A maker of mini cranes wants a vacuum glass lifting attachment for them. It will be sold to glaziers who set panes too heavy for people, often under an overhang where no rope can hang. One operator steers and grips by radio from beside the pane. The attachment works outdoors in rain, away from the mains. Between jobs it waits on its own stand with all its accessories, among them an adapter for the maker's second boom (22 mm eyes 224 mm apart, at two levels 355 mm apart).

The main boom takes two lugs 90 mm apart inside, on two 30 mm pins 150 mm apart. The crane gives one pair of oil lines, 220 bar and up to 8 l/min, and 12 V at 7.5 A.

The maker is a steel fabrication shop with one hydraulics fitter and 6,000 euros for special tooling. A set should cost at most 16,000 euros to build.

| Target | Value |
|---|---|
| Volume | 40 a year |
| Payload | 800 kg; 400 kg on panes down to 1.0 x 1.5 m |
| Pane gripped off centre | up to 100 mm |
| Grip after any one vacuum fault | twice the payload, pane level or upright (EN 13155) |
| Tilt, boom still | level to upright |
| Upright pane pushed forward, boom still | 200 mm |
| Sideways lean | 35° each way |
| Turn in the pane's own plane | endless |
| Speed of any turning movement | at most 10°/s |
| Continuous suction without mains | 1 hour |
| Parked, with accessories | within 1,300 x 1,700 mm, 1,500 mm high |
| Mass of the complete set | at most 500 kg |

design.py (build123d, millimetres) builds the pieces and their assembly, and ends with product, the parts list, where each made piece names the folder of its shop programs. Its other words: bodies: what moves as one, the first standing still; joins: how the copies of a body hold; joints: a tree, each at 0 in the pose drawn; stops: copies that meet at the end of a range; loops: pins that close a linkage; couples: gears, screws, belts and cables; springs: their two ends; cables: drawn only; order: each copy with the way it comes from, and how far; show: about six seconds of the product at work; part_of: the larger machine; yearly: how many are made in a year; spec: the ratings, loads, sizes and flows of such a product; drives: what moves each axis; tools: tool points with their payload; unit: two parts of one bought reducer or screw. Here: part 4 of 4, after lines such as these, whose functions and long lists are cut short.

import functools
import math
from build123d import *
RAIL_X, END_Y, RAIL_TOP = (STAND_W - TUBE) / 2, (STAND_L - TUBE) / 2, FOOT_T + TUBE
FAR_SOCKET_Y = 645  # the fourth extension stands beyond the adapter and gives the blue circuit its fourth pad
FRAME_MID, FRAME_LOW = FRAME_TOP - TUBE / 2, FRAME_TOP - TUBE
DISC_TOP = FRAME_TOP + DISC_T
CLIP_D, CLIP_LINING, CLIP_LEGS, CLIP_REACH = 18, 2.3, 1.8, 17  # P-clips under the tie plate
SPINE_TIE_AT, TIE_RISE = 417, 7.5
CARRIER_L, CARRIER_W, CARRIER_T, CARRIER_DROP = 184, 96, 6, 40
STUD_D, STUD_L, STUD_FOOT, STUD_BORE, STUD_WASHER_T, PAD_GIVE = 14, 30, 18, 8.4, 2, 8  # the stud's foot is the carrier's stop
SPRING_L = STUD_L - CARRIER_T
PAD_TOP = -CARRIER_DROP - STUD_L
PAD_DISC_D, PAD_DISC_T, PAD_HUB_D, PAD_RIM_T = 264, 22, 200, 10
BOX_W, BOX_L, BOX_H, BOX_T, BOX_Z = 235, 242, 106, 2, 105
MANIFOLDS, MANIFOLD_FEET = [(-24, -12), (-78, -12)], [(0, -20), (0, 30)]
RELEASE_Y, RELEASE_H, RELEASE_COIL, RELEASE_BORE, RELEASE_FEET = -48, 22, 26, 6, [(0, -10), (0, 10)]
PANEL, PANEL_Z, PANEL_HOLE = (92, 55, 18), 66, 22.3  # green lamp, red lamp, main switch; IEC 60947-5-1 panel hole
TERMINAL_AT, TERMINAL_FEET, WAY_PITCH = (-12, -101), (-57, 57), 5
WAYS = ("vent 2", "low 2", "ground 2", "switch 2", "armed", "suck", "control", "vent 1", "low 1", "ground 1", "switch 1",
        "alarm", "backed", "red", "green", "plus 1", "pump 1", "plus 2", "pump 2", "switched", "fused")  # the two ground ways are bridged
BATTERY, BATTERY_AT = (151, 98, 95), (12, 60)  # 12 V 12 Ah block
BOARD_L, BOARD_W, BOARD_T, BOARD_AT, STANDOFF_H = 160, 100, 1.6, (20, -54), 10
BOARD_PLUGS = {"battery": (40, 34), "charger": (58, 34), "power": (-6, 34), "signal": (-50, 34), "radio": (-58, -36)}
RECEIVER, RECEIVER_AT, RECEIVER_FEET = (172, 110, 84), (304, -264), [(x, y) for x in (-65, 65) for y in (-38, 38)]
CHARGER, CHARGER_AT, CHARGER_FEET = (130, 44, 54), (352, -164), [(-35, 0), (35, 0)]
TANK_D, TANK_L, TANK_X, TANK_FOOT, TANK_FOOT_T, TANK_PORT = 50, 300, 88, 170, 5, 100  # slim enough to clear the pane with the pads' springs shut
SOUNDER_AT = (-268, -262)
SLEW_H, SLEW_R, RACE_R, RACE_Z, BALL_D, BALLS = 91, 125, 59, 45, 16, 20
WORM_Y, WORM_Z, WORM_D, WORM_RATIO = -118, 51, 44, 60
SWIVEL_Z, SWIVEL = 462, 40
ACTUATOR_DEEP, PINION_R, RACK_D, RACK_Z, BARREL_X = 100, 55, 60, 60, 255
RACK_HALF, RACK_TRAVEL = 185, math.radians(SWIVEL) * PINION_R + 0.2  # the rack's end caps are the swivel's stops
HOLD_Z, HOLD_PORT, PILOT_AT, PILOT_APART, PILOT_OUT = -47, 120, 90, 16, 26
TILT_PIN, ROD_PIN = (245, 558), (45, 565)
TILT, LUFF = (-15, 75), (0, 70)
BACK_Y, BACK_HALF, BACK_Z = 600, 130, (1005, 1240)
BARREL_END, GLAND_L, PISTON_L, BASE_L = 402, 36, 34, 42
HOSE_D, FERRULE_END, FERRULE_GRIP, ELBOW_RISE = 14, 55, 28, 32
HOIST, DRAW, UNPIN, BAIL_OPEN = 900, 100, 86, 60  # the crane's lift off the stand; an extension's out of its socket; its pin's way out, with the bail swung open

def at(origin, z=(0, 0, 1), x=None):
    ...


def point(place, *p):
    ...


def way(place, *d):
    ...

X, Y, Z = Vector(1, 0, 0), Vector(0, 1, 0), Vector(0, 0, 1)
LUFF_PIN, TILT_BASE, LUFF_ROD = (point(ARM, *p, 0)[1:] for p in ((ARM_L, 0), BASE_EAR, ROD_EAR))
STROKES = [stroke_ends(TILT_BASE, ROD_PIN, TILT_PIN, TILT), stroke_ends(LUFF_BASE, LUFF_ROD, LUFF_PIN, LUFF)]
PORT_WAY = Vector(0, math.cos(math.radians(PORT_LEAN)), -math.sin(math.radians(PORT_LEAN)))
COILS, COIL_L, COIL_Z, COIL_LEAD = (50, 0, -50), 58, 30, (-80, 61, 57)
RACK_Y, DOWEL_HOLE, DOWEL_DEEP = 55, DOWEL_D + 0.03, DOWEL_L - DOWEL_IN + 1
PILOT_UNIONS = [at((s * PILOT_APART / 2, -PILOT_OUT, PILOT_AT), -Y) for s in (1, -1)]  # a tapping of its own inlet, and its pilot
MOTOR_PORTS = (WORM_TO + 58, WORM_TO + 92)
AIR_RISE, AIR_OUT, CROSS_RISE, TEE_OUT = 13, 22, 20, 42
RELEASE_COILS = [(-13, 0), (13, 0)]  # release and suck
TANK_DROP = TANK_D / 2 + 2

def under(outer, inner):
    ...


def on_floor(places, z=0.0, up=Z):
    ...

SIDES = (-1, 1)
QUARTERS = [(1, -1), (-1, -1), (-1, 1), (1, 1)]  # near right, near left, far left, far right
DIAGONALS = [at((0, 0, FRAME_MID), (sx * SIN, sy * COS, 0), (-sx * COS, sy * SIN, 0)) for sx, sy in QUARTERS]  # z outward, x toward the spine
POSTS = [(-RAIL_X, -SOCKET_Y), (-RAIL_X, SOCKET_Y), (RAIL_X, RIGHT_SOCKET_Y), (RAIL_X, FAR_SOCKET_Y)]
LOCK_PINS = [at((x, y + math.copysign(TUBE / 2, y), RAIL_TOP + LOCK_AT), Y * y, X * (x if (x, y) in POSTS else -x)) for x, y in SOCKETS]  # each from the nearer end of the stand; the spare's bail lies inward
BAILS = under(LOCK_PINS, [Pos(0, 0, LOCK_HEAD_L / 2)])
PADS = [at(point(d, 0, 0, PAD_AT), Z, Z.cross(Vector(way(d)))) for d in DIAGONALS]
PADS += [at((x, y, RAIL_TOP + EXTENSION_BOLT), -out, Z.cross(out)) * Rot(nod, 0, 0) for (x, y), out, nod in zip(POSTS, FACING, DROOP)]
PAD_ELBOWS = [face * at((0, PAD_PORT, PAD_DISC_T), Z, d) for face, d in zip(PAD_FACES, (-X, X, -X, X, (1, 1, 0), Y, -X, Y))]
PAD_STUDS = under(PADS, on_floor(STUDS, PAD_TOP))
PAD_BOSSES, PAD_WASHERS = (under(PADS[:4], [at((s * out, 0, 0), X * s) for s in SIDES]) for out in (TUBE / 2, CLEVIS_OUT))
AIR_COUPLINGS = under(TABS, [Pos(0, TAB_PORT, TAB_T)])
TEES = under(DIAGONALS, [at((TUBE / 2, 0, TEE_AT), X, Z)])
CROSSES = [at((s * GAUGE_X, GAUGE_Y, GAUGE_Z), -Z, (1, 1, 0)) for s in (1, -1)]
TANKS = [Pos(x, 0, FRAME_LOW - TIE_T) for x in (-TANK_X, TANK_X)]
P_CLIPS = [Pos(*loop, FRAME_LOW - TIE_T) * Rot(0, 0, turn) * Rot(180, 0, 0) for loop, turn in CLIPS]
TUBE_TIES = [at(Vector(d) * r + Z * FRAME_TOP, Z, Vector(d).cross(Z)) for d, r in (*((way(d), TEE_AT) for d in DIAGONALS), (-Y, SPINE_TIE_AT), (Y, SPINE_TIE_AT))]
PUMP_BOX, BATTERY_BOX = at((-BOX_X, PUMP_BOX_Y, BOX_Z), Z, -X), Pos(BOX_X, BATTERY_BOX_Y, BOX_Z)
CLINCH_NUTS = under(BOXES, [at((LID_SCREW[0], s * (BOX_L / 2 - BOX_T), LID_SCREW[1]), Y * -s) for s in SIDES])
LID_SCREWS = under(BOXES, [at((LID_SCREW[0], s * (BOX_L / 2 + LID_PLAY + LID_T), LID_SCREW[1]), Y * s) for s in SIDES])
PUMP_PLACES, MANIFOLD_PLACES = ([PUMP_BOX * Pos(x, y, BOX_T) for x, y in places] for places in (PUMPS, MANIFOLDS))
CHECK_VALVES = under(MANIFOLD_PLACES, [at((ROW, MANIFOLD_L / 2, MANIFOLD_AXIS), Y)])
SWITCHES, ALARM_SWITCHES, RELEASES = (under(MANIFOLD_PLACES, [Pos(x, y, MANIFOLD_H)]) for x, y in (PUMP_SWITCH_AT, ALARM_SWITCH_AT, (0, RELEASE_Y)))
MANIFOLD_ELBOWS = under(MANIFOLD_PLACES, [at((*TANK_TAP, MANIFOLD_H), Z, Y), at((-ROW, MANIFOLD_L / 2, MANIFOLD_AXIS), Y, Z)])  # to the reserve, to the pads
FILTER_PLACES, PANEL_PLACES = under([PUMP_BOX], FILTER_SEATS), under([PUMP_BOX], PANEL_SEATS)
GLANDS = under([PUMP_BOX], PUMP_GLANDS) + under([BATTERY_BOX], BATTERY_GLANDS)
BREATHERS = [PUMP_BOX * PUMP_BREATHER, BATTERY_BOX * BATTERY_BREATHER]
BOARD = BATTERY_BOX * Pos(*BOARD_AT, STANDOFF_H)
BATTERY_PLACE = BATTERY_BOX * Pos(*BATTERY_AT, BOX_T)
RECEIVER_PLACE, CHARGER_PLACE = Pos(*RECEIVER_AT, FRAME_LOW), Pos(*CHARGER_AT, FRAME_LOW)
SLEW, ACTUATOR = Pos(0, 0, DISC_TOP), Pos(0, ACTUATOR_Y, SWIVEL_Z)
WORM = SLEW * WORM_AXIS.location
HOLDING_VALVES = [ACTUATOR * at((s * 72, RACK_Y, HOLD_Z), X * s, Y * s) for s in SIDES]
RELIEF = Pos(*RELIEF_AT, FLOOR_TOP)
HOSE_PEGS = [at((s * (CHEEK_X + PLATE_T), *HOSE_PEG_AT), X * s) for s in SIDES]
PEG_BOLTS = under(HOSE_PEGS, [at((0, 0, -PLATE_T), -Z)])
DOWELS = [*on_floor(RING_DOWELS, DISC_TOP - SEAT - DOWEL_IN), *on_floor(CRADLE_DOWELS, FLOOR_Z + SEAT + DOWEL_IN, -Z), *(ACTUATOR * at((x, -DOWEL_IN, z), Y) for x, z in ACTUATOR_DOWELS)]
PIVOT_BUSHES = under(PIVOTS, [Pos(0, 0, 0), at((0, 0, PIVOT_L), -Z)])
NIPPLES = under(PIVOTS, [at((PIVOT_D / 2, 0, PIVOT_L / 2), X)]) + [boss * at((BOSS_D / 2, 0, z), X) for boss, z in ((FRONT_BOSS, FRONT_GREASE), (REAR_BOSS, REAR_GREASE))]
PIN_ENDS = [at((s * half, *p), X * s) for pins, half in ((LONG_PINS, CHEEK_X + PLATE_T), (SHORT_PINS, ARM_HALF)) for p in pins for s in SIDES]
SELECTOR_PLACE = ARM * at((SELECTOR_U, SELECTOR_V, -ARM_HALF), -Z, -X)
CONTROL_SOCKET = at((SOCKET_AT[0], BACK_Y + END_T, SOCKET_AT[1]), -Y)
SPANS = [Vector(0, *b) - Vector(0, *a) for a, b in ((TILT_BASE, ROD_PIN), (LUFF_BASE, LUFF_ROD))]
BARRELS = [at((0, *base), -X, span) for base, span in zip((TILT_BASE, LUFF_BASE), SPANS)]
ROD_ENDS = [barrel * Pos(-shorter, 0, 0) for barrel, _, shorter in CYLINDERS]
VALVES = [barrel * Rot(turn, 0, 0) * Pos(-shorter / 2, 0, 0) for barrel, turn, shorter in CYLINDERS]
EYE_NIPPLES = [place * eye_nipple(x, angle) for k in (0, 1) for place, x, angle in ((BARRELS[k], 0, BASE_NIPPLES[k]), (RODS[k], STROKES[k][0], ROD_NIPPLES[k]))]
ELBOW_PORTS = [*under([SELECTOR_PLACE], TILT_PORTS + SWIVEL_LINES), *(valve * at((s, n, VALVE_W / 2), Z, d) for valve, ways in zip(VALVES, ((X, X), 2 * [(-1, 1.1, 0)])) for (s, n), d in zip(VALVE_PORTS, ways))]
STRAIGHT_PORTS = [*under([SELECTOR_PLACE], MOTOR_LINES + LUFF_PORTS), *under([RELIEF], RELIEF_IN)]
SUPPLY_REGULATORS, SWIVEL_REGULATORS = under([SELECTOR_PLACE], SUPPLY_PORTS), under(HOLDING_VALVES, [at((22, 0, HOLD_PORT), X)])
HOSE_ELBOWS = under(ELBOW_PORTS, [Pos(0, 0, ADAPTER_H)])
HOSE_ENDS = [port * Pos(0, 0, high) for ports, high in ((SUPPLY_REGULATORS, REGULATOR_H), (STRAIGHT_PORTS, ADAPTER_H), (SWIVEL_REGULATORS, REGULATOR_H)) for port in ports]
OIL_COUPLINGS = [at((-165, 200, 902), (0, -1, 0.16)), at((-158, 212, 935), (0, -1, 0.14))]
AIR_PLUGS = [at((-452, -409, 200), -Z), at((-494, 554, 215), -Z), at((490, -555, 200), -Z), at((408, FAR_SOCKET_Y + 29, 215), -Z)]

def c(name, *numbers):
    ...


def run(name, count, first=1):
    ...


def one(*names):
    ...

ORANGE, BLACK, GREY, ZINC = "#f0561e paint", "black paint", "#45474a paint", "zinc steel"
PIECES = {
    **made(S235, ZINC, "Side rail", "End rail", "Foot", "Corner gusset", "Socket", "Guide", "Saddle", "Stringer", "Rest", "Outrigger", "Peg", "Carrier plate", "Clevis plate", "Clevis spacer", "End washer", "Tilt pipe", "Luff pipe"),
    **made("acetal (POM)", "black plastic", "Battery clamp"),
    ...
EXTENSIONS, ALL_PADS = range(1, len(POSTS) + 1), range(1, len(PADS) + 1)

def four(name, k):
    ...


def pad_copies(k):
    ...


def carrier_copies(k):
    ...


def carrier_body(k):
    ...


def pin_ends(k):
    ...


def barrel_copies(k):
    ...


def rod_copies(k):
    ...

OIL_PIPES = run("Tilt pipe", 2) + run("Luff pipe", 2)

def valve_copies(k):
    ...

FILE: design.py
SUPPLY_HOSES, SELECTOR_ADAPTERS = one("Pressure hose", "Return hose"), run("Port adapter", 4) + run("Port adapter", 4, 7)
SLEW_CASE = one("Slew housing", "Slew inner ring", "Slew balls", "Slew seal", "Slew cap") + run("Worm bearing", 2)
BODIES = {
    "stand": run("Side rail", 2),
    **{f"extension {k}": c("Extension arm", k) + c("Air plug", k) + carrier_copies(k + 4) for k in EXTENSIONS},
    **{f"pad {k}": pad_copies(k) for k in ALL_PADS},
    **{f"pin {k}": c("Lock pin", k) for k in EXTENSIONS},
    **{f"bail {k}": [bail] for k, bail in enumerate(run("Lock bail", len(BAILS)), 1)},
    "bracket": run("Bracket cheek", 2) + one("Bracket plate", "Boom plate", "Control socket") + run("Boom lug", 2) + run("Bracket washer", 8) + run("Bracket bolt", 8) + c("Eye boss", 3, 4) +
    c("Long pin", 3, 4) + pin_ends(3) + pin_ends(4),
    "arm": run("Arm side", 2) + one("Front web", "Back web", "Arm cap", "Selector valve", "Selector coils") + run("Pivot tube", 2) + run("Pivot bush", 4) + run("Grease nipple", 2) +
    run("Short pin", 2) + pin_ends(5) + pin_ends(6) + run("Selector screw", 2) + run("Hose end", 6) + run("Hose elbow", 4) + SUPPLY_HOSES + run("Oil coupling", 2) +
    run("Supply regulator", 2) + SELECTOR_ADAPTERS,
    "tilt barrel": barrel_copies(1) + valve_copies(1) + c("Grease nipple", 5), "tilt rod": rod_copies(1) + c("Grease nipple", 6),
    "luff barrel": barrel_copies(2) + valve_copies(2) + c("Grease nipple", 7), "luff rod": rod_copies(2) + c("Grease nipple", 8),
    "wrist": run("Wrist cheek", 2) + one("Front bulkhead", "Rear bulkhead", "Wrist floor", "Wrist deck", "Front hub", "Rear hub", "Front shim", "Rear shim", "Kingpin", "Actuator pinion", "Shrink disc") +
    run("Cross pin", 2) + run("Hose peg", 2) + run("Peg bolt", 2) + run("Eye boss", 2) + run("Long pin", 2) + pin_ends(1) + pin_ends(2),
    "cradle": one("Cradle floor", "Cradle front", "Cradle rear", "Front boss", "Rear boss", "Front bush", "Rear bush", "Actuator housing", "Relief valve", "Motor case") + run("Cradle side", 2) +
    run("Actuator barrel", 2) + run("Actuator screw", 4) + run("Holding valve", 2) + run("Relief screw", 2) + run("Hose end", 4, 7) + SLEW_CASE + run("Cap screw", 4) + run("Motor screw", 2) +
    run("Cradle screw", 8) + run("Actuator washer", 4) + c("Grease nipple", 3, 4) + one("Boss cap") + run("Dowel", 4, 3) + run("Slew washer", 8, 11) + c("Port adapter", 5, 6) + run("Swivel regulator", 2),
    "rack": one("Actuator rack"),
    "worm": one("Slew worm", "Motor shaft"),
    "frame": one("Spine", "Centre disc", "Tie plate", "Receiver guard", "Sounder shield", "Switch shield", "Pump box", "Battery box", "Terminal strip", "Green lamp", "Red lamp", "Main switch",
                 "Battery", "Battery tray", "Battery clamp", "Control board", "Receiver", "Aerial", "Charger", "Sounder", "Slew wheel") + [n for k in (1, 2, 3, 4) for n in carrier_copies(k)] + run("Air elbow", 4, 9) +
    [n for count, names in {
        2: ("Box hanger", "Gauge block", "Air cross", "Gauge", "Gauge dial", "Reserve tank", "Lid", "Lid gasket", "Vacuum pump", "Manifold", "Check valve", "Vacuum switch", "Release valve",
            "Vacuum filter", "Filter nut", "Clamp bolt", "Clamp washer", "Sounder screw", "Alarm switch", "Breather", "Dowel"),
        3: ("Panel nut",), 4: ("Diagonal", "Brace", "Air tee", "Tank screw", "Clinch nut", "Lid screw", "Release screw"), 5: ("P-clip", "Clip screw"),
        6: ("Coupling tab", "Air coupling", "Tube tie", "Standoff", "Board screw"), 8: ("Box bolt", "Pad boss", "Corner seal"), 9: ("Cable gland",),
        10: ("Screw M4", "Screw M5", "Ring bolt", "Slew washer"), 11: ("Gland nut",)}.items() for name in names for n in run(name, count)],
}


def joined(kind, firsts, seconds):
    return [[a, b, kind] for a in firsts for b in seconds]


def paired(kind, firsts, seconds):
    return [[a, b, kind] for a, b in zip(firsts, seconds)]


JOINS = [  # all welds are MAG fillets
    *joined("weld", run("End rail", 2), run("Side rail", 2)), *paired("weld", run("Foot", 4), c("Side rail", 2, 1, 1, 2)),
    *paired("weld", run("Corner gusset", 4), c("Side rail", 2, 1, 1, 2)), *paired("weld", run("Corner gusset", 4), c("End rail", 1, 1, 2, 2)),
    *paired("weld", run("Socket", 7), c("Side rail", 1, 1, 2, 2, 1) + run("End rail", 2)), *paired("weld", run("Guide", 2), run("Side rail", 2)),
    *paired("weld", run("Saddle", 2), c("Socket", 6, 7)), *joined("weld", run("Stringer", 2), run("End rail", 2)), *paired("weld", run("Rest", 4), c("Stringer", 2, 1, 1, 2)),
    *joined("weld", run("Outrigger", 2), c("Side rail", 2)), *paired("weld", run("Peg", 2), run("Outrigger", 2)),
    *paired("rests", run("Adapter post", 2), run("Outrigger", 2)), *paired("weld", run("Adapter post", 2), run("Adapter side", 2)),
    *joined("weld", run("Adapter side", 2), one("Adapter back", "Adapter bar") + run("Adapter collar", 2)), *joined("weld", one("Adapter back"), run("Adapter collar", 2)),
    *joined("weld", one("Centre disc", "Tie plate"), one("Spine") + run("Diagonal", 4)), *joined("weld", one("Spine"), run("Brace", 4) + run("Gauge block", 2) + c("Coupling tab", 5, 6)),
    *paired("weld", run("Diagonal", 4), run("Brace", 4)), *paired("weld", run("Diagonal", 4), run("Coupling tab", 4)), *joined("weld", one("Centre disc"), run("Box hanger", 2)),
    *paired("weld", run("Diagonal", 3), one("Receiver guard", "Sounder shield", "Switch shield")), *paired("weld", run("Pad boss", 8), c("Diagonal", 1, 1, 2, 2, 3, 3, 4, 4)),
    *paired("glue", run("Tube tie", 6), run("Diagonal", 4) + c("Spine", 1, 1)), *paired("press", run("Dowel", 6), c("Centre disc", 1, 1) + c("Cradle floor", 1, 1) + c("Cradle rear", 1, 1)),
    *[[f"Carrier plate-{k}", f"Clevis plate-{2 * k - n}", "weld"] for k in ALL_PADS for n in (0, 1)],
    *paired("glue", run("Lid gasket", 2), run("Lid", 2)), *joined("press", c("Clinch nut", 1, 2), one("Pump box")), *joined("press", c("Clinch nut", 3, 4) + run("Standoff", 6), one("Battery box")),
    *joined("glue", run("Corner seal", 4), one("Pump box")), *joined("glue", run("Corner seal", 4, 5), one("Battery box")), ["Battery tray-1", "Battery box-1", "weld"],
    *paired("press", run("Gauge dial", 2) + run("Wiper", 2), run("Gauge", 2) + run("Cylinder gland", 2)),
    *joined("weld", run("Actuator barrel", 2), one("Actuator housing")),
    *joined("weld", one("Cradle floor", "Cradle front", "Cradle rear"), run("Cradle side", 2)), *joined("weld", one("Cradle floor"), one("Cradle front", "Cradle rear")),
    *paired("weld", one("Front boss", "Rear boss"), one("Cradle front", "Cradle rear")), *paired("press", one("Front bush", "Boss cap", "Rear bush"), one("Front boss", "Front boss", "Rear boss")),

    *joined("weld", run("Wrist cheek", 2), one("Front bulkhead", "Rear bulkhead", "Wrist floor", "Wrist deck")), *paired("weld", one("Front hub", "Rear hub"), one("Front bulkhead", "Rear bulkhead")),
    *joined("press", run("Cross pin", 2), one("Rear hub", "Kingpin")), *joined("press", one("Shrink disc", "Kingpin"), one("Actuator pinion")),  # both shrink fits come as the disc's screws are drawn up
    *paired("weld", run("Eye boss", 4), run("Wrist cheek", 2) + run("Bracket cheek", 2)),
    *joined("weld", run("Arm side", 2), one("Front web", "Back web", "Arm cap") + run("Pivot tube", 2)), *paired("press", run("Pivot bush", 4), c("Pivot tube", 1, 1, 2, 2)),
    *joined("weld", one("Bracket plate"), run("Bracket cheek", 2)), *joined("weld", one("Boom plate"), run("Boom lug", 2)),
    *paired("crimp", OIL_PIPES, c("Tilt barrel", 1, 1) + c("Luff barrel", 1, 1)), *paired("crimp", OIL_PIPES, c("Counterbalance valve", 1, 1, 2, 2)),  # cutting rings under union nuts
    *paired("crimp", SUPPLY_HOSES, run("Hose end", 2)), *paired("crimp", SUPPLY_HOSES, run("Oil coupling", 2)),
]

CLEAR = {"after": {"crane lift": HOIST}}
JOINTS = [
    # Pins and extensions come right out by hand, and the spare pin stays in its socket
    *({"name": f"pin {k}", "type": "slide", "on": "stand", "moves": f"pin {k}", "at": list(place.position), "axis": list(way(place)), "range": [0, UNPIN],
       "after": {f"bail {k}": BAIL_OPEN}, "comes_out": True} for k, place in zip(EXTENSIONS, LOCK_PINS)),
    *({"name": f"bail {k}", "type": "hinge", "on": f"pin {k}" if k in EXTENSIONS else "stand", "moves": f"bail {k}", "at": list(place.position), "axis": list(way(place, 0, -1, 0)), "range": [0, BAIL_OPEN],
       "holds_by": [f"Lock bail-{k}", f"Lock pin-{k}"]} for k, place in enumerate(BAILS, 1)),
    *({"name": f"extension {k}", "type": "slide", "on": "stand", "moves": f"extension {k}", "at": [x, y, RAIL_TOP], "axis": [0, 0, 1], "range": [0, DRAW],
       "after": {f"bail {k}": BAIL_OPEN, f"pin {k}": UNPIN}, "loose": True, "holds_by": "hand"} for k, (x, y) in zip(EXTENSIONS, POSTS)),
    # No axis of the head: it rests in the stand's saddles, and the crane, whose boom is pinned to the lugs, lifts it off and carries it
    {"name": "crane lift", "type": "slide", "on": "stand", "moves": "bracket", "at": [0, BACK_Y, LUFF_PIN[1]], "axis": [0, 0, 1], "range": [0, HOIST], "loose": True, "holds_by": "load"},
    {"name": "luff", "type": "hinge", "on": "bracket", "moves": "arm", "at": [0, *LUFF_PIN], "axis": [-1, 0, 0], "range": list(LUFF), **CLEAR},
    {"name": "tilt", "type": "hinge", "on": "arm", "moves": "wrist", "at": [0, *TILT_PIN], "axis": [-1, 0, 0], "range": list(TILT), **CLEAR},
    {"name": "swivel", "type": "hinge", "on": "wrist", "moves": "cradle", "at": [0, 180, SWIVEL_Z], "axis": [0, 1, 0], "range": [-SWIVEL, SWIVEL], **CLEAR},
    {"name": "rotation", "type": "hinge", "on": "cradle", "moves": "frame", "at": [0, 0, DISC_TOP + RACE_Z], "axis": [0, 0, 1], **CLEAR},
    *({"name": f"pad {k}", "type": "slide", "on": carrier_body(k), "moves": f"pad {k}", "at": list(point(pad, 0, 0, -CARRIER_DROP)), "axis": list(way(pad)), "range": [0, PAD_GIVE]} for k, pad in zip(ALL_PADS, PADS)),
    {"name": "worm", "type": "hinge", "on": "cradle", "moves": "worm", "at": list(WORM.position), "axis": [1, 0, 0]},
    {"name": "rack", "type": "slide", "on": "cradle", "moves": "rack", "at": list(point(ACTUATOR, 0, RACK_Y, RACK_Z)), "axis": [1, 0, 0], "range": [-RACK_TRAVEL, RACK_TRAVEL]},
    *({"name": f"{name} barrel", "type": "hinge", "on": on, "moves": f"{name} barrel", "at": list(place.position), "axis": [1, 0, 0]} for name, on, place in zip(("tilt", "luff"), ("arm", "bracket"), BARRELS)),
    *({"name": f"{name} rod", "type": "slide", "on": f"{name} barrel", "moves": f"{name} rod", "at": list(point(place, BARREL_END, 0, 0)), "axis": list(span.normalized()),
       "range": [end - span.length for end in ends]} for name, place, span, ends in zip(("tilt", "luff"), ROD_ENDS, SPANS, STROKES)),
]


def cable(d, finish, *route):
    """route: a body's name, then its points; a Location is a mouth, which the cable leaves along its z or, as the last point, enters."""
    stops = []
    for item in route:
        if isinstance(item, str):
            body = item
        else:
            stops.append((body, item.position, Vector(way(item))) if isinstance(item, Location) else (body, Vector(item), None))
    through = []
    for k, (body, here, heading) in enumerate(stops):
        if heading is None:
            before, after = here - stops[k - 1][1], stops[k + 1][1] - here
            heading = before * (after.length / before.length) + after * (before.length / after.length)
        elif k == len(stops) - 1:
            heading = -heading
        through.append([body, [round(v, 1) for v in here], [round(v, 3) for v in heading.normalized()]])
    return {"d": d, "finish": finish, "through": through}


def both_leads(ways, apart, *route):
    """A red and a black wire side by side, each from its own way of the terminal strip; the route's points are in the pump box."""
    route = [p if isinstance(p, Location) else point(PUMP_BOX, *p) for p in route]
    return [cable(2, finish, "frame", terminal(name), *(Pos(apart * s) * p if isinstance(p, Location) else Vector(p) + apart * s for p in route))
            for name, s, finish in zip(ways, (1, -1), (RED_TUBE, BLACK_LEAD))]


def inside(box, *points):
    return [point(box, *p) for p in points]


def clipped(k, turn, heading):
    """A cable's place in a P-clip; turn: round the bundle from below, about the cable's heading."""
    return at(point(P_CLIPS[k], 0, 0, CLIP_D / 2 + CLIP_LINING), heading, -Z) * Rot(0, 0, turn) * Pos(CLIP_D / 2 - 4.3, 0, 0)


def bundled(turn, z):
    """A tube's way from the near clip under the spine to the far one, where it lies on the other side; z: its height between them."""
    return clipped(0, turn, Y), at((0, 0, z), Y + X * math.sin(math.radians(turn)) / 25), clipped(1, -turn, Y)


def tied(k):
    return TUBE_TIES[k] * at((0, 0, TIE_RISE), Y)


def mirrored(sx, sy, *points):
    return [(sx * x, sy * y, z) for x, y, z in points]


def inward(place):
    return place * Rot(180, 0, 0)


def air_mouth(elbow):
    return elbow * at((AIR_OUT, 0, AIR_RISE), X)


OIL_HOSE, BLACK_LEAD, GUARD, RED_TUBE, BLUE_TUBE = "#3c3c3e rubber", "black rubber", "#f0c81e plastic", "#c8283c plastic", "#3c78c8 plastic"
HOSES, ELBOWS = under(HOSE_ENDS, [Pos(0, 0, FERRULE_END)]), under(HOSE_ELBOWS, [at((FERRULE_END, 0, ELBOW_RISE), X)])
GUARD_D = 24
GUARD_ENDS = [at((-210, 292, 716), (-0.15, 0.15, -1)), at((-172, 528, 570), (1, 0.45, -0.25)), at((-206, 202, 738), (-0.15, -0.45, -0.85)), at((-228, 352, 420), (0.5, 0.87, -0.05))]
MOTOR_UNIONS = [SLEW * at((x, WORM_Y + 36, WORM_Z + 64), Y) for x in MOTOR_PORTS]
RELIEF_OUT = [RELIEF * at((40, y, 14), X) for y in (-12, 12)]
CROSS_MOUTHS = under(CROSSES, [at(d * AIR_OUT + Z * CROSS_RISE, d) for d in (X, Y, -X, -Y)])
TEE_IN, TEE_PAD, TEE_SPARE = (under(TEES, [mouth]) for mouth in (at((-20, 0, TEE_OUT), -X), at((20, 0, TEE_OUT), X), Pos(0, 0, TEE_OUT + 20)))
COUPLING_IN, FILTER_IN, FILTER_OUT = under(AIR_COUPLINGS, [at((0, 0, -16), -Z)]), under(FILTER_PLACES, [at((0, 0, -14), -Z)]), under(FILTER_PLACES, [Pos(0, 0, 150)])
TANK_IN = under(TANKS, [at((-TANK_D / 2 - 14, -TANK_PORT, -TANK_DROP), -X)])
PUMP_IN, PUMP_TAGS = (under(PUMP_PLACES, [mouth]) for mouth in (at((0, 72, 58), Y), at((0, -62, 32), -Y)))
CHECK_IN, PANEL_TAGS = under(CHECK_VALVES, [Pos(0, 0, 26)]), under(PANEL_PLACES, [at((0, 0, -30), -Z)])
GLAND_IN, GLAND_OUT = (under(GLANDS, [Pos(0, 0, z)]) for z in (-8, 25))
PILOTS, COIL_TAGS = under(HOLDING_VALVES, PILOT_UNIONS), under(RELEASES, on_floor(RELEASE_COILS, RELEASE_H + RELEASE_COIL))
PLUG = {name: BOARD * Pos(x, y, BOARD_T) for name, (x, y) in BOARD_PLUGS.items()}


def terminal(name, y=4):
    return PUMP_BOX * Pos(*TERMINAL_AT, BOX_T) * Pos((WAYS.index(name) - len(WAYS) // 2) * WAY_PITCH, y, 22)


# Oil, from the crane at 220 bar and up to 8 l/min: two flat-face couplings, a 3 l/min regulator in each line, the selector valve, then a pair of DN6 hoses to each of
#   luff, tilt, swivel and rotation. Each hose is crimped on the bench and goes on by its swivel nuts. The coils choose the axis; the crane's spool sets direction and speed.
#   Two more regulators hold the swivel to 0.8 l/min, and each of its holding valves is piloted from the other's inlet. A cross-line relief valve keeps the motor under its 175 bar.
# 12 V 7.5 A from the crane: control socket, control lead, the selector's three 30 W coils. The stop button on the crane's radio handset drops the coils and
#   the crane's spool; the holding valves and the worm then lock all four axes. The axes have no encoders, and the stop leaves the vacuum on.
# 12 V from the 12 Ah battery: 10 A fuse on the board, main switch, then a 5 A fuse and a MOSFET for each 3 A pump (power loom, 6 x 1 mm2), and a 3 A fuse for the
#   receiver, the valves' 0.5 A coils, lamps, sounder and four vacuum switches (signal loom, 14 x 0.34 mm2). The receiver and the 3 A charger have leads of their own.
#   The release coils get their plus only through the receiver's two safety relays in series, and each has its own MOSFET: no one fault vents a circuit.
# 9 V back-up battery on the board: the controller (5 V), the sounder and the red lamp, when the 12 V is flat, fused or switched off under load.
# Vacuum, two circuits, blue and red: pump, check valve, reserve tank with the pump's switch, suction and release valve, alarm switch, filter, gauge, two opposite
#   pads on the frame and two on extensions. Release shuts the reserve and vents only the pads. The pumps run from -76 to -80 kPa; the alarm sounds at -72 kPa.
#   There a pad holds 4.9 kN square to the pane and, at a friction of 0.5, 2.5 kN along it. The rated 800 kg needs all eight: either circuit alone then holds
#   2.5 times that load on a level pane and 1.25 times on an upright one (twice, at the 0.8 of dry clean glass). The four pads of the frame alone are rated 400 kg.
CABLES = [
    cable(HOSE_D, OIL_HOSE, "arm", ELBOWS[0], (-137, 180, 849), (-110, 110, 860), "tilt barrel", (-75, 96, 912), ELBOWS[4]),
    cable(HOSE_D, OIL_HOSE, "arm", ELBOWS[1], (-134, 195, 821), "tilt barrel", (-100, 143, 827), (-66, 130, 872), ELBOWS[5]),
    cable(HOSE_D, OIL_HOSE, "arm", HOSES[4], (-104, 520, 890), "luff barrel", (-122, 610, 935), (-60, 685, 945), (60, 680, 915), (150, 630, 945), (190, 545, 985), (168, 480, 972), ELBOWS[6]),
    cable(HOSE_D, OIL_HOSE, "arm", HOSES[5], (-104, 510, 858), "luff barrel", (-122, 605, 908), (-60, 672, 915), (60, 665, 880), (150, 600, 885), (178, 505, 905), (148, 440, 895), ELBOWS[7]),
    # swivel hoses, in their spiral guards where they cross the wrist
    cable(HOSE_D, OIL_HOSE, "arm", ELBOWS[2], inward(GUARD_ENDS[0])),
    cable(GUARD_D, GUARD, "arm", GUARD_ENDS[0], "cradle", (-194, 310, 580), (-239, 381, 438), (-291, 436, 436), (-336, 474, 506), (-300, 495, 574), inward(GUARD_ENDS[1])),
    cable(HOSE_D, OIL_HOSE, "cradle", GUARD_ENDS[1], (-80, 590, 530), (20, 640, 494), (110, 685, 450), (175, 670, 422), HOSES[9]),  # behind the actuator, under the luff cylinder's sweep
    cable(HOSE_D, OIL_HOSE, "arm", ELBOWS[3], inward(GUARD_ENDS[2])),
    cable(GUARD_D, GUARD, "arm", GUARD_ENDS[2], (-198, 160, 652), "cradle", (-220, 117, 578), (-244, 122, 498), (-263, 186, 438), (-264, 272, 420), inward(GUARD_ENDS[3])),
    cable(HOSE_D, OIL_HOSE, "cradle", GUARD_ENDS[3], HOSES[8]),
    *(cable(8, ZINC, "cradle", ACTUATOR * at((s * (BARREL_X + 16), RACK_Y, HOLD_Z), X * s), point(ACTUATOR, s * (BARREL_X + 56), RACK_Y, (HOLD_Z + RACK_Z) / 2),
            ACTUATOR * at((s * (BARREL_X + 16), RACK_Y, RACK_Z), X * s)) for s in SIDES),
    *(cable(6, ZINC, "cradle", PILOTS[a], *(at(point(PILOTS[k], 0, 0, 24)[:3], X * s) * Pos(0, 0, along) for k, along in ((a, 24), (b, -24))), PILOTS[b]) for a, b, s in ((0, 3, 1), (2, 1, -1))),
    cable(HOSE_D, BLACK_LEAD, "arm", HOSES[2], (-104, 268, 672), "wrist", (-136, 296, 612), "cradle", (-114, 392, 472), (-112, 356, 376), HOSES[6]),
    cable(HOSE_D, BLACK_LEAD, "arm", HOSES[3], (-100, 242, 694), (-145, 248, 635), "cradle", (-102, 366, 466), (-88, 334, 375), HOSES[7]),
    cable(12, ZINC, "cradle", RELIEF_OUT[0], (20, 130, 352), (95, 92, 388), (150, 50, 405), (188, -10, 375), MOTOR_UNIONS[0]),
    cable(12, ZINC, "cradle", RELIEF_OUT[1], (30, 153, 352), (105, 112, 392), (170, 68, 407), (220, -5, 375), MOTOR_UNIONS[1]),
    cable(10, OIL_HOSE, "bracket", CONTROL_SOCKET * Pos(0, 0, 62), (58, 470, 1292), "arm", (6, 388, 1276), (-34, 298, 1236), (-76, 262, 1140), (-102, 296, 1066), (-110, 316, 1020),
          SELECTOR_PLACE * at(COIL_LEAD, -X)),
    # vacuum in the pump box, and from there to the reserves
    cable(6, BLUE_TUBE, "frame", PUMP_IN[0], *inside(PUMP_BOX, (25, 96, 48), (2, 103, 22)), CHECK_IN[0]),
    cable(6, RED_TUBE, "frame", PUMP_IN[1], *inside(PUMP_BOX, (70, 101, 48), (12, 110, 14), (-46, 108, 11)), CHECK_IN[1]),
    *(cable(8, finish, "frame", air_mouth(MANIFOLD_ELBOWS[2 * k + 1]), FILTER_IN[k]) for k, finish in enumerate((BLUE_TUBE, RED_TUBE))),
    cable(8, BLUE_TUBE, "frame", air_mouth(MANIFOLD_ELBOWS[0]), GLAND_IN[2], GLAND_OUT[2], (-340, -40, 150), (-358, -92, 155), (-318, -140, 148), (-235, -132, 134), TANK_IN[0]),
    cable(8, RED_TUBE, "frame", air_mouth(MANIFOLD_ELBOWS[2]), GLAND_IN[3], GLAND_OUT[3], (-246, -70, 141), (-195, -165, 143), clipped(4, 90, X), (-45, -180, 127), (-16, -125, 121), TANK_IN[1]),
    # vacuum on the frame: clipped under the tie plate, between the reserves, and tied down on top
    cable(8, BLUE_TUBE, "frame", FILTER_OUT[0], (-262, -165, 160), (-195, -203, 143), clipped(4, -90, X), (-10, -232, 127), CROSS_MOUTHS[3]),
    cable(8, RED_TUBE, "frame", FILTER_OUT[1], (-220, -162, 168), (-150, -226, 151), CROSS_MOUTHS[7]),
    cable(8, BLUE_TUBE, "frame", CROSS_MOUTHS[1], (102, -344, 166), TEE_IN[0]),
    cable(8, RED_TUBE, "frame", CROSS_MOUTHS[6], (-102, -344, 166), TEE_IN[1]),
    cable(8, BLUE_TUBE, "frame", CROSS_MOUTHS[0], (93, -230, 141), (28, -180, 143), *bundled(-120, 151), (-16, 205, 128), (-56, 290, 150), TEE_IN[2]),
    cable(8, RED_TUBE, "frame", CROSS_MOUTHS[4], (-14, -215, 143), *bundled(120, 142), (16, 205, 128), (56, 290, 150), TEE_IN[3]),
    cable(8, BLUE_TUBE, "frame", CROSS_MOUTHS[2], (22, -318, 140), (-4, -283, 140), (2, -205, 138), *bundled(0, 133), (-2, 205, 122), (-28, 290, 138), (-43, 338, 192), (-27, 376, 229), tied(5), COUPLING_IN[5]),
    cable(8, RED_TUBE, "frame", CROSS_MOUTHS[5], (-40, -332, 160), (-42, -350, 203), (-26, -379, 229), tied(4), COUPLING_IN[4]),
    *(cable(8, (BLUE_TUBE, RED_TUBE)[k % 2], "frame", TEE_PAD[k], *mirrored(sx, -sy, (141, -450, 175), (166, -480, 143)), f"pad {k + 1}", air_mouth(PAD_ELBOWS[k])) for k, (sx, sy) in enumerate(QUARTERS)),
    *(cable(8, (BLUE_TUBE, RED_TUBE)[k % 2], "frame", TEE_SPARE[k], *mirrored(sx, -sy, (54, -397, 197), (67, -333, 225), (112, -292, 243), (155, -316, 235)), tied(k), COUPLING_IN[k])
      for k, (sx, sy) in enumerate(QUARTERS)),
    cable(8, RED_TUBE, "pad 5", air_mouth(PAD_ELBOWS[4]), "extension 1", (-510, -446, 695), (-486, -398, 640), (-470, -384, 500), (-456, -400, 320), inward(AIR_PLUGS[0])),
    cable(8, "#1e2c50 plastic", "pad 6", air_mouth(PAD_ELBOWS[5]), "extension 2", (-505, 510, 455), (-504, 540, 360), inward(AIR_PLUGS[1])),
    cable(8, RED_TUBE, "pad 7", air_mouth(PAD_ELBOWS[6]), "extension 3", (490, -555, 500), (488, -578, 380), inward(AIR_PLUGS[2])),
    cable(8, BLUE_TUBE, "pad 8", air_mouth(PAD_ELBOWS[7]), "extension 4", (447, FAR_SOCKET_Y + 43, 450), (420, FAR_SOCKET_Y + 41, 360), inward(AIR_PLUGS[3])),
    # electrics; the cores of the two looms and of the sounder's lead fan out to their ways of the strip
    *(cable(3, finish, "frame", BATTERY_PLACE * at((22 - BATTERY[0] / 2, y, BATTERY[2] + 2.5), X), *via, PLUG["battery"] * Pos(x, 0, 0)) for y, x, finish, via in (
        (30, -2, RED_TUBE, [(310, 101, 208), (340, 76, 209), (370, 30, 208), (379, 0, 176)]), (-30, 2, BLACK_LEAD, [(320, 42, 205), (372, 10, 204), (386, -5, 176)]))),
    cable(8, BLACK_LEAD, "frame", PLUG["power"], *inside(BATTERY_BOX, (-4, -20, 54), (-58, -12, 66), (-92, 40, 62)), GLAND_IN[5], GLAND_OUT[5], (200, 207, 154), clipped(2, -90, -X), clipped(3, -90, -X),
          (-125, 238, 148), inward(GLAND_OUT[0]), inward(GLAND_IN[0]), *inside(PUMP_BOX, (-60, -104, 50)), PUMP_BOX * at((-10, -106, 52), X), terminal("pump 1", -5)),
    cable(8, BLACK_LEAD, "frame", PLUG["signal"], *inside(BATTERY_BOX, (-46, -16, 40), (-82, 4, 42), (-95, 55, 32)), GLAND_IN[6], GLAND_OUT[6], (195, 198, 137), clipped(2, 90, -X), clipped(3, 90, -X),
          (-125, 228, 130), inward(GLAND_OUT[1]), inward(GLAND_IN[1]), PUMP_BOX * at((TERMINAL_AT[0] + TERMINAL_FEET[0] - 5, TERMINAL_AT[1], 17), -X)),
    cable(6, BLACK_LEAD, "frame", PLUG["radio"], *inside(BATTERY_BOX, (-46, -74, 44), (-74, -66, 62), (-95, -88, 66)), GLAND_IN[7], GLAND_OUT[7], (207, -164, 187), (165, -207, 228), (174, -241, 220),
          RECEIVER_PLACE * at((-RECEIVER[0] / 2 - 20, 18, 53), -X)),
    cable(5, BLACK_LEAD, "frame", PLUG["charger"], *inside(BATTERY_BOX, (58, -36, 56), (-30, -62, 74), (-62, -88, 68)), GLAND_IN[8], GLAND_OUT[8], CHARGER_PLACE * at((-CHARGER[0] / 2 - 14, 0, 34), -X)),
    *both_leads(("plus 1", "pump 1"), Z * 2, (21, -92, 38), PUMP_TAGS[0]),
    *both_leads(("plus 2", "pump 2"), Z * 2, (38, -94, 42), (74, -90, 37), PUMP_TAGS[1]),
    *(wire for k, (x, _) in enumerate(MANIFOLDS) for switches, name in ((SWITCHES, "switch"), (ALARM_SWITCHES, "low"))
      for wire in both_leads((f"{name} {k + 1}", f"ground {k + 1}"), X * 1.2, (0.5 * x - 20, -88, 72), (x, -62, 97), switches[k] * at((0, -14, 58), Y - Z * 0.4), switches[k] * Pos(0, 0, 42))),
    *(wire for k, (x, _) in enumerate(MANIFOLDS) for tag, ways, (aside, _) in zip(COIL_TAGS[2 * k:], (("armed", f"vent {k + 1}"), ("control", "suck")), RELEASE_COILS)
      for wire in both_leads(ways, X * 1.2, (0.5 * (x + aside) - 20, -90, 62), tag * at((0, -11, 11), Y), tag)),
    *(wire for tag, x, ways in zip(PANEL_TAGS, PANEL, (("control", "green"), ("backed", "red"), ("fused", "switched")))
      for wire in both_leads(ways, Z * 1.2, (x / 2 - 6, -82, 56), (x - 10, -73, 66), tag)),
    cable(5, BLACK_LEAD, "frame", terminal("alarm"), *inside(PUMP_BOX, (-20, -92, 46), (-86, -88, 62), (-108, -64, 61), (-109, -30, 58), (-108, 40, 52)), GLAND_IN[4], GLAND_OUT[4], (-240, -80, 128), (-280, -190, 140),
          at((SOUNDER_AT[0] - 13, SOUNDER_AT[1] + 18, 174), (-0.6, 0.8, 0))),
]


def put(copies, d=Z, travel=150):
    return {"put": copies if isinstance(copies, list) else [copies], "from": list(d), "travel": travel}


def each(copies, places, travel=40, d=Z):
    return [put(copy, way(place, *d), travel) for copy, place in zip(copies, places)]


def group(name, first, *steps):
    return {"group": name, "steps": [{"put": first if isinstance(first, list) else [first]}, *steps]}


def pad_steps(k):
    pad, hung_by = PADS[k - 1], carrier_copies(k)[-4:]
    up, down, left, right = (way(pad, *d) for d in (Z, -Z, -X, X))
    studs, springs, washers, screws = (four(name, k) for name in ("Pad stud", "Pad spring", "Stud washer", "Stud screw"))
    hanging = [*each(hung_by[:2], PAD_WASHERS[2 * k - 2:], 15), *each(hung_by[2:], PAD_WASHERS[2 * k - 2:], 25)] if k < 5 else [put(hung_by[:2], up, 60), put(hung_by[2], left, 115), put(hung_by[3], right, 30)]
    return [group(f"carrier {k}", f"Carrier plate-{k}", put(run("Clevis plate", 2, 2 * k - 1), up, 40)),
            group(f"pad {k}", f"Pad disc-{k}", {"put": c("Pad seal", k), "in_place": "opened"}, put(f"Pad screen-{k}", down, 30), put(f"Air elbow-{k}", up, 30), put(studs, up, 30), put(springs, up, 40),
                  put(f"@carrier {k}", up, 40), put(washers, up, 20), put(screws, up, 60)),
            put(f"@pad {k}", down, 70), *hanging]


def pin_steps(k):
    name = f"Long pin-{k}" if k < 5 else f"Short pin-{k - 4}"
    return [put(name, -X, 160), *each(pin_ends(k)[:2], PIN_ENDS[2 * k - 2:], 15), *each(pin_ends(k)[2:], PIN_ENDS[2 * k - 2:], 30)]


def cylinder_steps(k):
    valve = VALVES[k - 1]
    return [group(f"valve {k}", f"Counterbalance valve-{k}", put(OIL_PIPES[2 * k - 2], way(valve, -1, 0, 0), 30), put(OIL_PIPES[2 * k - 1], way(valve, 1, 0, 0), 30),
                  put(run("Port adapter", 2, 2 * k + 9), way(valve), 20), put(run("Hose elbow", 2, 2 * k + 3), way(valve), 20)),
            group(f"cylinder {k}", barrel_copies(k) + rod_copies(k), put(f"@valve {k}", way(valve, *PORT_WAY), 40), put(run("Valve screw", 2, 2 * k - 1), way(valve, 0, 1, 0), 60),
                  *each(run("Grease nipple", 2, 2 * k + 3), EYE_NIPPLES[2 * k - 2:], 15))]


OUTWARD = [way(d) for d in DIAGONALS]
ORDER = [
    group("stand", "End rail-1", put("Side rail-1", -X), put("Side rail-2", X), put("End rail-2", Y), put(run("Foot", 4), -Z, 20), put(run("Corner gusset", 4)), put(run("Socket", 7)),
          put(run("Guide", 2)), put(run("Saddle", 2)), put(run("Stringer", 2)), put(run("Rest", 4)), put(run("Outrigger", 2), X), put(run("Peg", 2))),
    {"put": ["@stand"]},
    group("frame weldment", "Spine-1", *(put(n, d) for n, d in zip(run("Diagonal", 4), OUTWARD)), put(run("Brace", 4)), put(run("Gauge block", 2)), put("Centre disc-1"), put("Tie plate-1", -Z),
          put(run("Box hanger", 2), -Z), put(run("Coupling tab", 6)), put("Receiver guard-1", -Z), put(one("Sounder shield", "Switch shield"), -X),
          *each(run("Pad boss", 8), PAD_BOSSES, 15), put(run("Dowel", 2), Z, 20)),
    group("pump box", "Pump box-1", {"put": run("Corner seal", 4), "in_place": "poured"}, *each(c("Clinch nut", 1, 2), CLINCH_NUTS, 10), put(run("Vacuum filter", 2), -Y, 30), put(run("Filter nut", 2), Y, 20),
          *each(run("Cable gland", 5) + one("Breather"), GLANDS[:5] + BREATHERS, 15), *each(run("Gland nut", 5) + c("Gland nut", 10), GLANDS[:5] + BREATHERS, 15, -Z),
          put("Terminal strip-1"), put(run("Screw M4", 2, 9), -Z, 20), put(one("Green lamp", "Red lamp", "Main switch"), Y, 40), put(run("Panel nut", 3), -Y, 35)),
    group("battery box", "Battery box-1", put("Battery tray-1"), {"put": run("Corner seal", 4, 5), "in_place": "poured"}, *each(c("Clinch nut", 3, 4), CLINCH_NUTS[2:], 10), put(run("Standoff", 6), -Z, 15),
          *each(run("Cable gland", 4, 6) + c("Breather", 2), GLANDS[5:] + BREATHERS[1:], 15), *each(run("Gland nut", 4, 6) + c("Gland nut", 11), GLANDS[5:] + BREATHERS[1:], 15, -Z)),
    *(group(f"manifold {k}", f"Manifold-{k}", put(f"Check valve-{k}", -Y, 20), put(f"Air elbow-{2 * k + 8}", -Y, 20), put([f"Vacuum switch-{k}", f"Alarm switch-{k}", f"Air elbow-{2 * k + 7}"], Z, 20),
            put(f"Release valve-{k}", Z, 20), put(run("Release screw", 2, 2 * k - 1), Z, 60)) for k in (1, 2)),
    *(group(f"lid {k}", f"Lid-{k}", put(f"Lid gasket-{k}", -Z, 40)) for k in (1, 2)),
    group("slewing drive", SLEW_CASE + one("Slew wheel", "Slew worm"), put(run("Cap screw", 4), -X, 30), put(one("Motor case", "Motor shaft"), X, 60), put(run("Motor screw", 2), X, 40)),
    group("cradle", "Cradle floor-1", put(run("Cradle side", 2)), put("Cradle front-1", -Y), put("Cradle rear-1", Y), put("Front boss-1", -Y, 50), put("Rear boss-1", -Y, 70),
          put("Front bush-1", Y, 40), put("Rear bush-1", -Y, 70), put("Boss cap-1", -Y, 20), *each(c("Grease nipple", 3, 4), NIPPLES[2:], 25), *each(run("Dowel", 4, 3), DOWELS[2:], 20)),
    group("wrist", "Front bulkhead-1", put("Front hub-1", -Y, 80), put("Wrist floor-1", -Z, 40), put("Rear bulkhead-1", Y, 40), put("Rear hub-1", Y, 100), put("Wrist cheek-1", -X), put("Wrist cheek-2", X),
          put("Wrist deck-1"), put(c("Eye boss", 1, 2)), *each(run("Hose peg", 2), HOSE_PEGS), *each(run("Peg bolt", 2), PEG_BOLTS, 35)),
    group("arm", "Arm side-1", put(run("Pivot tube", 2), X), put(one("Front web", "Back web"), X), put("Arm cap-1", X), put("Arm side-2", X), *each(run("Pivot bush", 4), PIVOT_BUSHES, 50, -Z),
          *each(run("Grease nipple", 2), NIPPLES, 25)),
    group("boom plate", "Boom plate-1", put(run("Boom lug", 2), Y)),
    group("bracket", "Bracket plate-1", put(run("Bracket cheek", 2), -Y), put(c("Eye boss", 3, 4), -Z), put("@boom plate", Y), put(run("Bracket washer", 8), -Y, 20), put(run("Bracket bolt", 8), -Y, 45),
          put("Control socket-1", -Y, 30)),
    group("selector", one("Selector valve", "Selector coils"), *each(SELECTOR_ADAPTERS + run("Supply regulator", 2), STRAIGHT_PORTS[:4] + ELBOW_PORTS[:4] + SUPPLY_REGULATORS, 20),
          *each(run("Hose end", 4, 3), HOSE_ENDS[2:], 15), *each(run("Hose elbow", 4), HOSE_ELBOWS, 15)),
    group("relief", "Relief valve-1", put(c("Port adapter", 5, 6), Y, 20), put(c("Hose end", 7, 8), Y, 15)),
    *(group(f"supply {k}", hose, put(f"Hose end-{k}", way(HOSE_ENDS[k - 1], *-Z), 32), put(f"Oil coupling-{k}", way(OIL_COUPLINGS[k - 1]), 32)) for k, hose in enumerate(SUPPLY_HOSES, 1)),
    *cylinder_steps(1), *cylinder_steps(2),

    group("head", "@frame weldment", put("@slewing drive"), put(run("Slew washer", 10), -Z, 90), put(run("Ring bolt", 10), -Z, 110), put(run("Reserve tank", 2), -Z), put(run("Tank screw", 4), -Z, 20),
          put(run("P-clip", 5), -Z, 30), put(run("Clip screw", 5), -Z, 20), put(run("Tube tie", 6), Z, 20),
          put("@pump box", -X), put("@battery box", X), *({"put": run("Box bolt", 4, first), "path": [[s * 15, 0, 0], [s * 60, 0, 0], [0, 0, 150]]} for first, s in ((1, -1), (5, 1))),
          *({"put": [f"@manifold {k}"], "path": [[0, 0, 10], [-70 - 50 * (k - 1), 0, 0], [0, 0, 150]]} for k in (2, 1)), put(run("Vacuum pump", 2)),
          put(run("Screw M4", 8) + run("Screw M5", 4), -Z, 20),
          {"put": ["Control board-1"], "path": [[0, 0, 5], [0, 20, 0], [0, 0, 150]]}, put(run("Board screw", 6), Z, 120), put("Battery-1"), put("Battery clamp-1"), put(run("Clamp washer", 2)), put(run("Clamp bolt", 2)),
          put("@lid 1", -X, 260), put("@lid 2", X, 260), *each(run("Lid screw", 4), LID_SCREWS, 12),
          put(one("Receiver", "Aerial")), put("Charger-1"), put(run("Screw M5", 6, 5), -Z, 20), put("Sounder-1", -Z), put(run("Sounder screw", 2), -Z, 20),
          put(one("Gauge", "Gauge dial")), put(["Gauge-2", "Gauge dial-2"]), put(run("Air cross", 2), -Z, 20), *each(run("Air tee", 4), TEES, 8), *each(run("Air coupling", 6), AIR_COUPLINGS, 25),
          *(step for k in (1, 2, 3, 4) for step in pad_steps(k)),
          put("@cradle"), put(run("Slew washer", 8, 11)), put(run("Cradle screw", 8)), put("@relief"), put(run("Relief screw", 2)),
          put("@wrist", Z, 220), put(one("Front shim", "Rear shim")), put("Kingpin-1", Y, 660), put(run("Cross pin", 2), Z, 90),
          put(one("Actuator housing", "Actuator rack", "Actuator pinion") + run("Actuator barrel", 2), Y), put(run("Actuator washer", 4), Y), put(run("Actuator screw", 4), Y), put("Shrink disc-1", Y, 50),
          *each(run("Holding valve", 2), HOLDING_VALVES, 20), *each(run("Swivel regulator", 2), SWIVEL_REGULATORS, 15),
          *each(c("Hose end", 9, 10), HOSE_ENDS[8:], 15), put("@arm"), *pin_steps(1), put("@cylinder 1", way(BARRELS[0], 0, 1, 0)), *pin_steps(5), *pin_steps(2),
          put("@cylinder 2", way(BARRELS[1], -1, 0, 0), 400), *pin_steps(6), put("@bracket", Y, 200), *pin_steps(3), *pin_steps(4), put("@selector", -X), put(run("Selector screw", 2), -X, 80),
          *each(["@supply 1", "@supply 2"], HOSE_ENDS, 12), *({"put": [n], "in_place": "opened"} for n in run("Pad cover", 4))),
    put("@head", Z, 300),
    *(step for k in EXTENSIONS for step in (group(f"extension {k}", f"Extension arm-{k}", *pad_steps(k + 4), {"put": c("Pad cover", k + 4), "in_place": "opened"}, put(f"Air plug-{k}", -Z, 30)), put(f"@extension {k}"))),
    group("adapter", "Adapter back-1", put(run("Adapter side", 2), -X), put(run("Adapter collar", 2) + one("Adapter bar"), -X), put("Adapter post-1", -Y), put("Adapter post-2", Y)),
    *each(run("Lock pin", 5), LOCK_PINS, UNPIN),
    *({**put(f"Lock bail-{k}", way(place), 20), "turn": {"at": list(place.position), "axis": list(way(place, 0, -1, 0)), "angle": BAIL_OPEN}} for k, place in enumerate(BAILS, 1)), put("@adapter"),
]

product = {
    "name": "Vacuum glass manipulator on its stand",
    "yearly": 40,
    "part_of": "mini crane",
    "pieces": PIECES,
    "bodies": BODIES,
    "joins": JOINS,
    "joints": JOINTS,
    "stops": [{"joint": f"pad {k}", "at": PAD_GIVE, "between": [four("Pad stud", k)[0], f"Carrier plate-{k}"]} for k in ALL_PADS],
    "springs": [{"copy": spring, "from": [f"pad {k}", list(seat.position)], "to": [carrier_body(k), list(point(seat, 0, 0, SPRING_L))]}
                for k in ALL_PADS for spring, seat in zip(four("Pad spring", k), PAD_STUDS[4 * k - 4:])],
    "loops": [{"between": ["tilt rod", "wrist"], "at": [0, *ROD_PIN], "axis": [1, 0, 0]}, {"between": ["luff rod", "arm"], "at": [0, *LUFF_ROD], "axis": [1, 0, 0]}],
    "couples": [{"follows": "worm", "drive": "rotation", "ratio": WORM_RATIO, "between": ["Slew worm-1", "Slew wheel-1"], "unit": True},
                {"follows": "rack", "drive": "swivel", "ratio": -math.radians(PINION_R), "between": ["Actuator rack-1", "Actuator pinion-1"], "unit": True}],
    # Rated at 220 bar on the shortest lever of the range (luff 135 mm pushing, tilt 111 mm pulling), less 5% for the seals; peak at the crane's 250 bar relief.
    # Rotation is rated at 140 bar, and peaks at its own relief valve's 170. The speeds are the means at the regulators' 3 and 0.8 l/min.
    "drives": [{"joint": "luff", "by": ["Luff barrel-1", "Luff rod-1"], "rated": 12400, "peak": 14100, "speed": 4, "brake": True},
               {"joint": "tilt", "by": ["Tilt barrel-1", "Tilt rod-1"], "rated": 8000, "peak": 9100, "speed": 4, "brake": True},
               {"joint": "swivel", "by": ["Actuator housing-1", "Actuator pinion-1"], "rated": 3100, "peak": 3500, "speed": 5, "brake": True},
               {"joint": "rotation", "by": ["Motor case-1", "Motor shaft-1"], "rated": 1800, "peak": 2200, "speed": 6, "brake": True}],
    "tools": [{"on": "Spine-1", "at": [0, 0, FRAME_MID + PAD_TOP - PAD_DISC_T - 21], "payload_kg": 800}],
    "cables": CABLES,
    "order": ORDER,
    "show": [{"move": {"crane lift": HOIST}, "seconds": 1.1},
             {"move": {"luff": 50, "tilt": 40}, "seconds": 1.6}, {"move": {"rotation": 180}, "seconds": 1.5}, {"move": {"swivel": 30}, "seconds": 0.7}, {"move": {"swivel": -30}, "seconds": 1}],
    "spec": {"grams": 375000, "volts": 12, "loads": [{"in": barrel, "bar": 220} for barrel in one("Tilt barrel", "Luff barrel")] + [{"joint": "swivel", "newton_metres": 2000}],
             "flows": [{"of": "air", "bar": -0.8, "in": list(point(MANIFOLD_ELBOWS[k + 1], AIR_OUT - 3, 0, AIR_RISE)), "out": list(point(valve, 0, 0, 22)), "bore": 5} for k, valve in zip((0, 2), CHECK_VALVES)]},
}
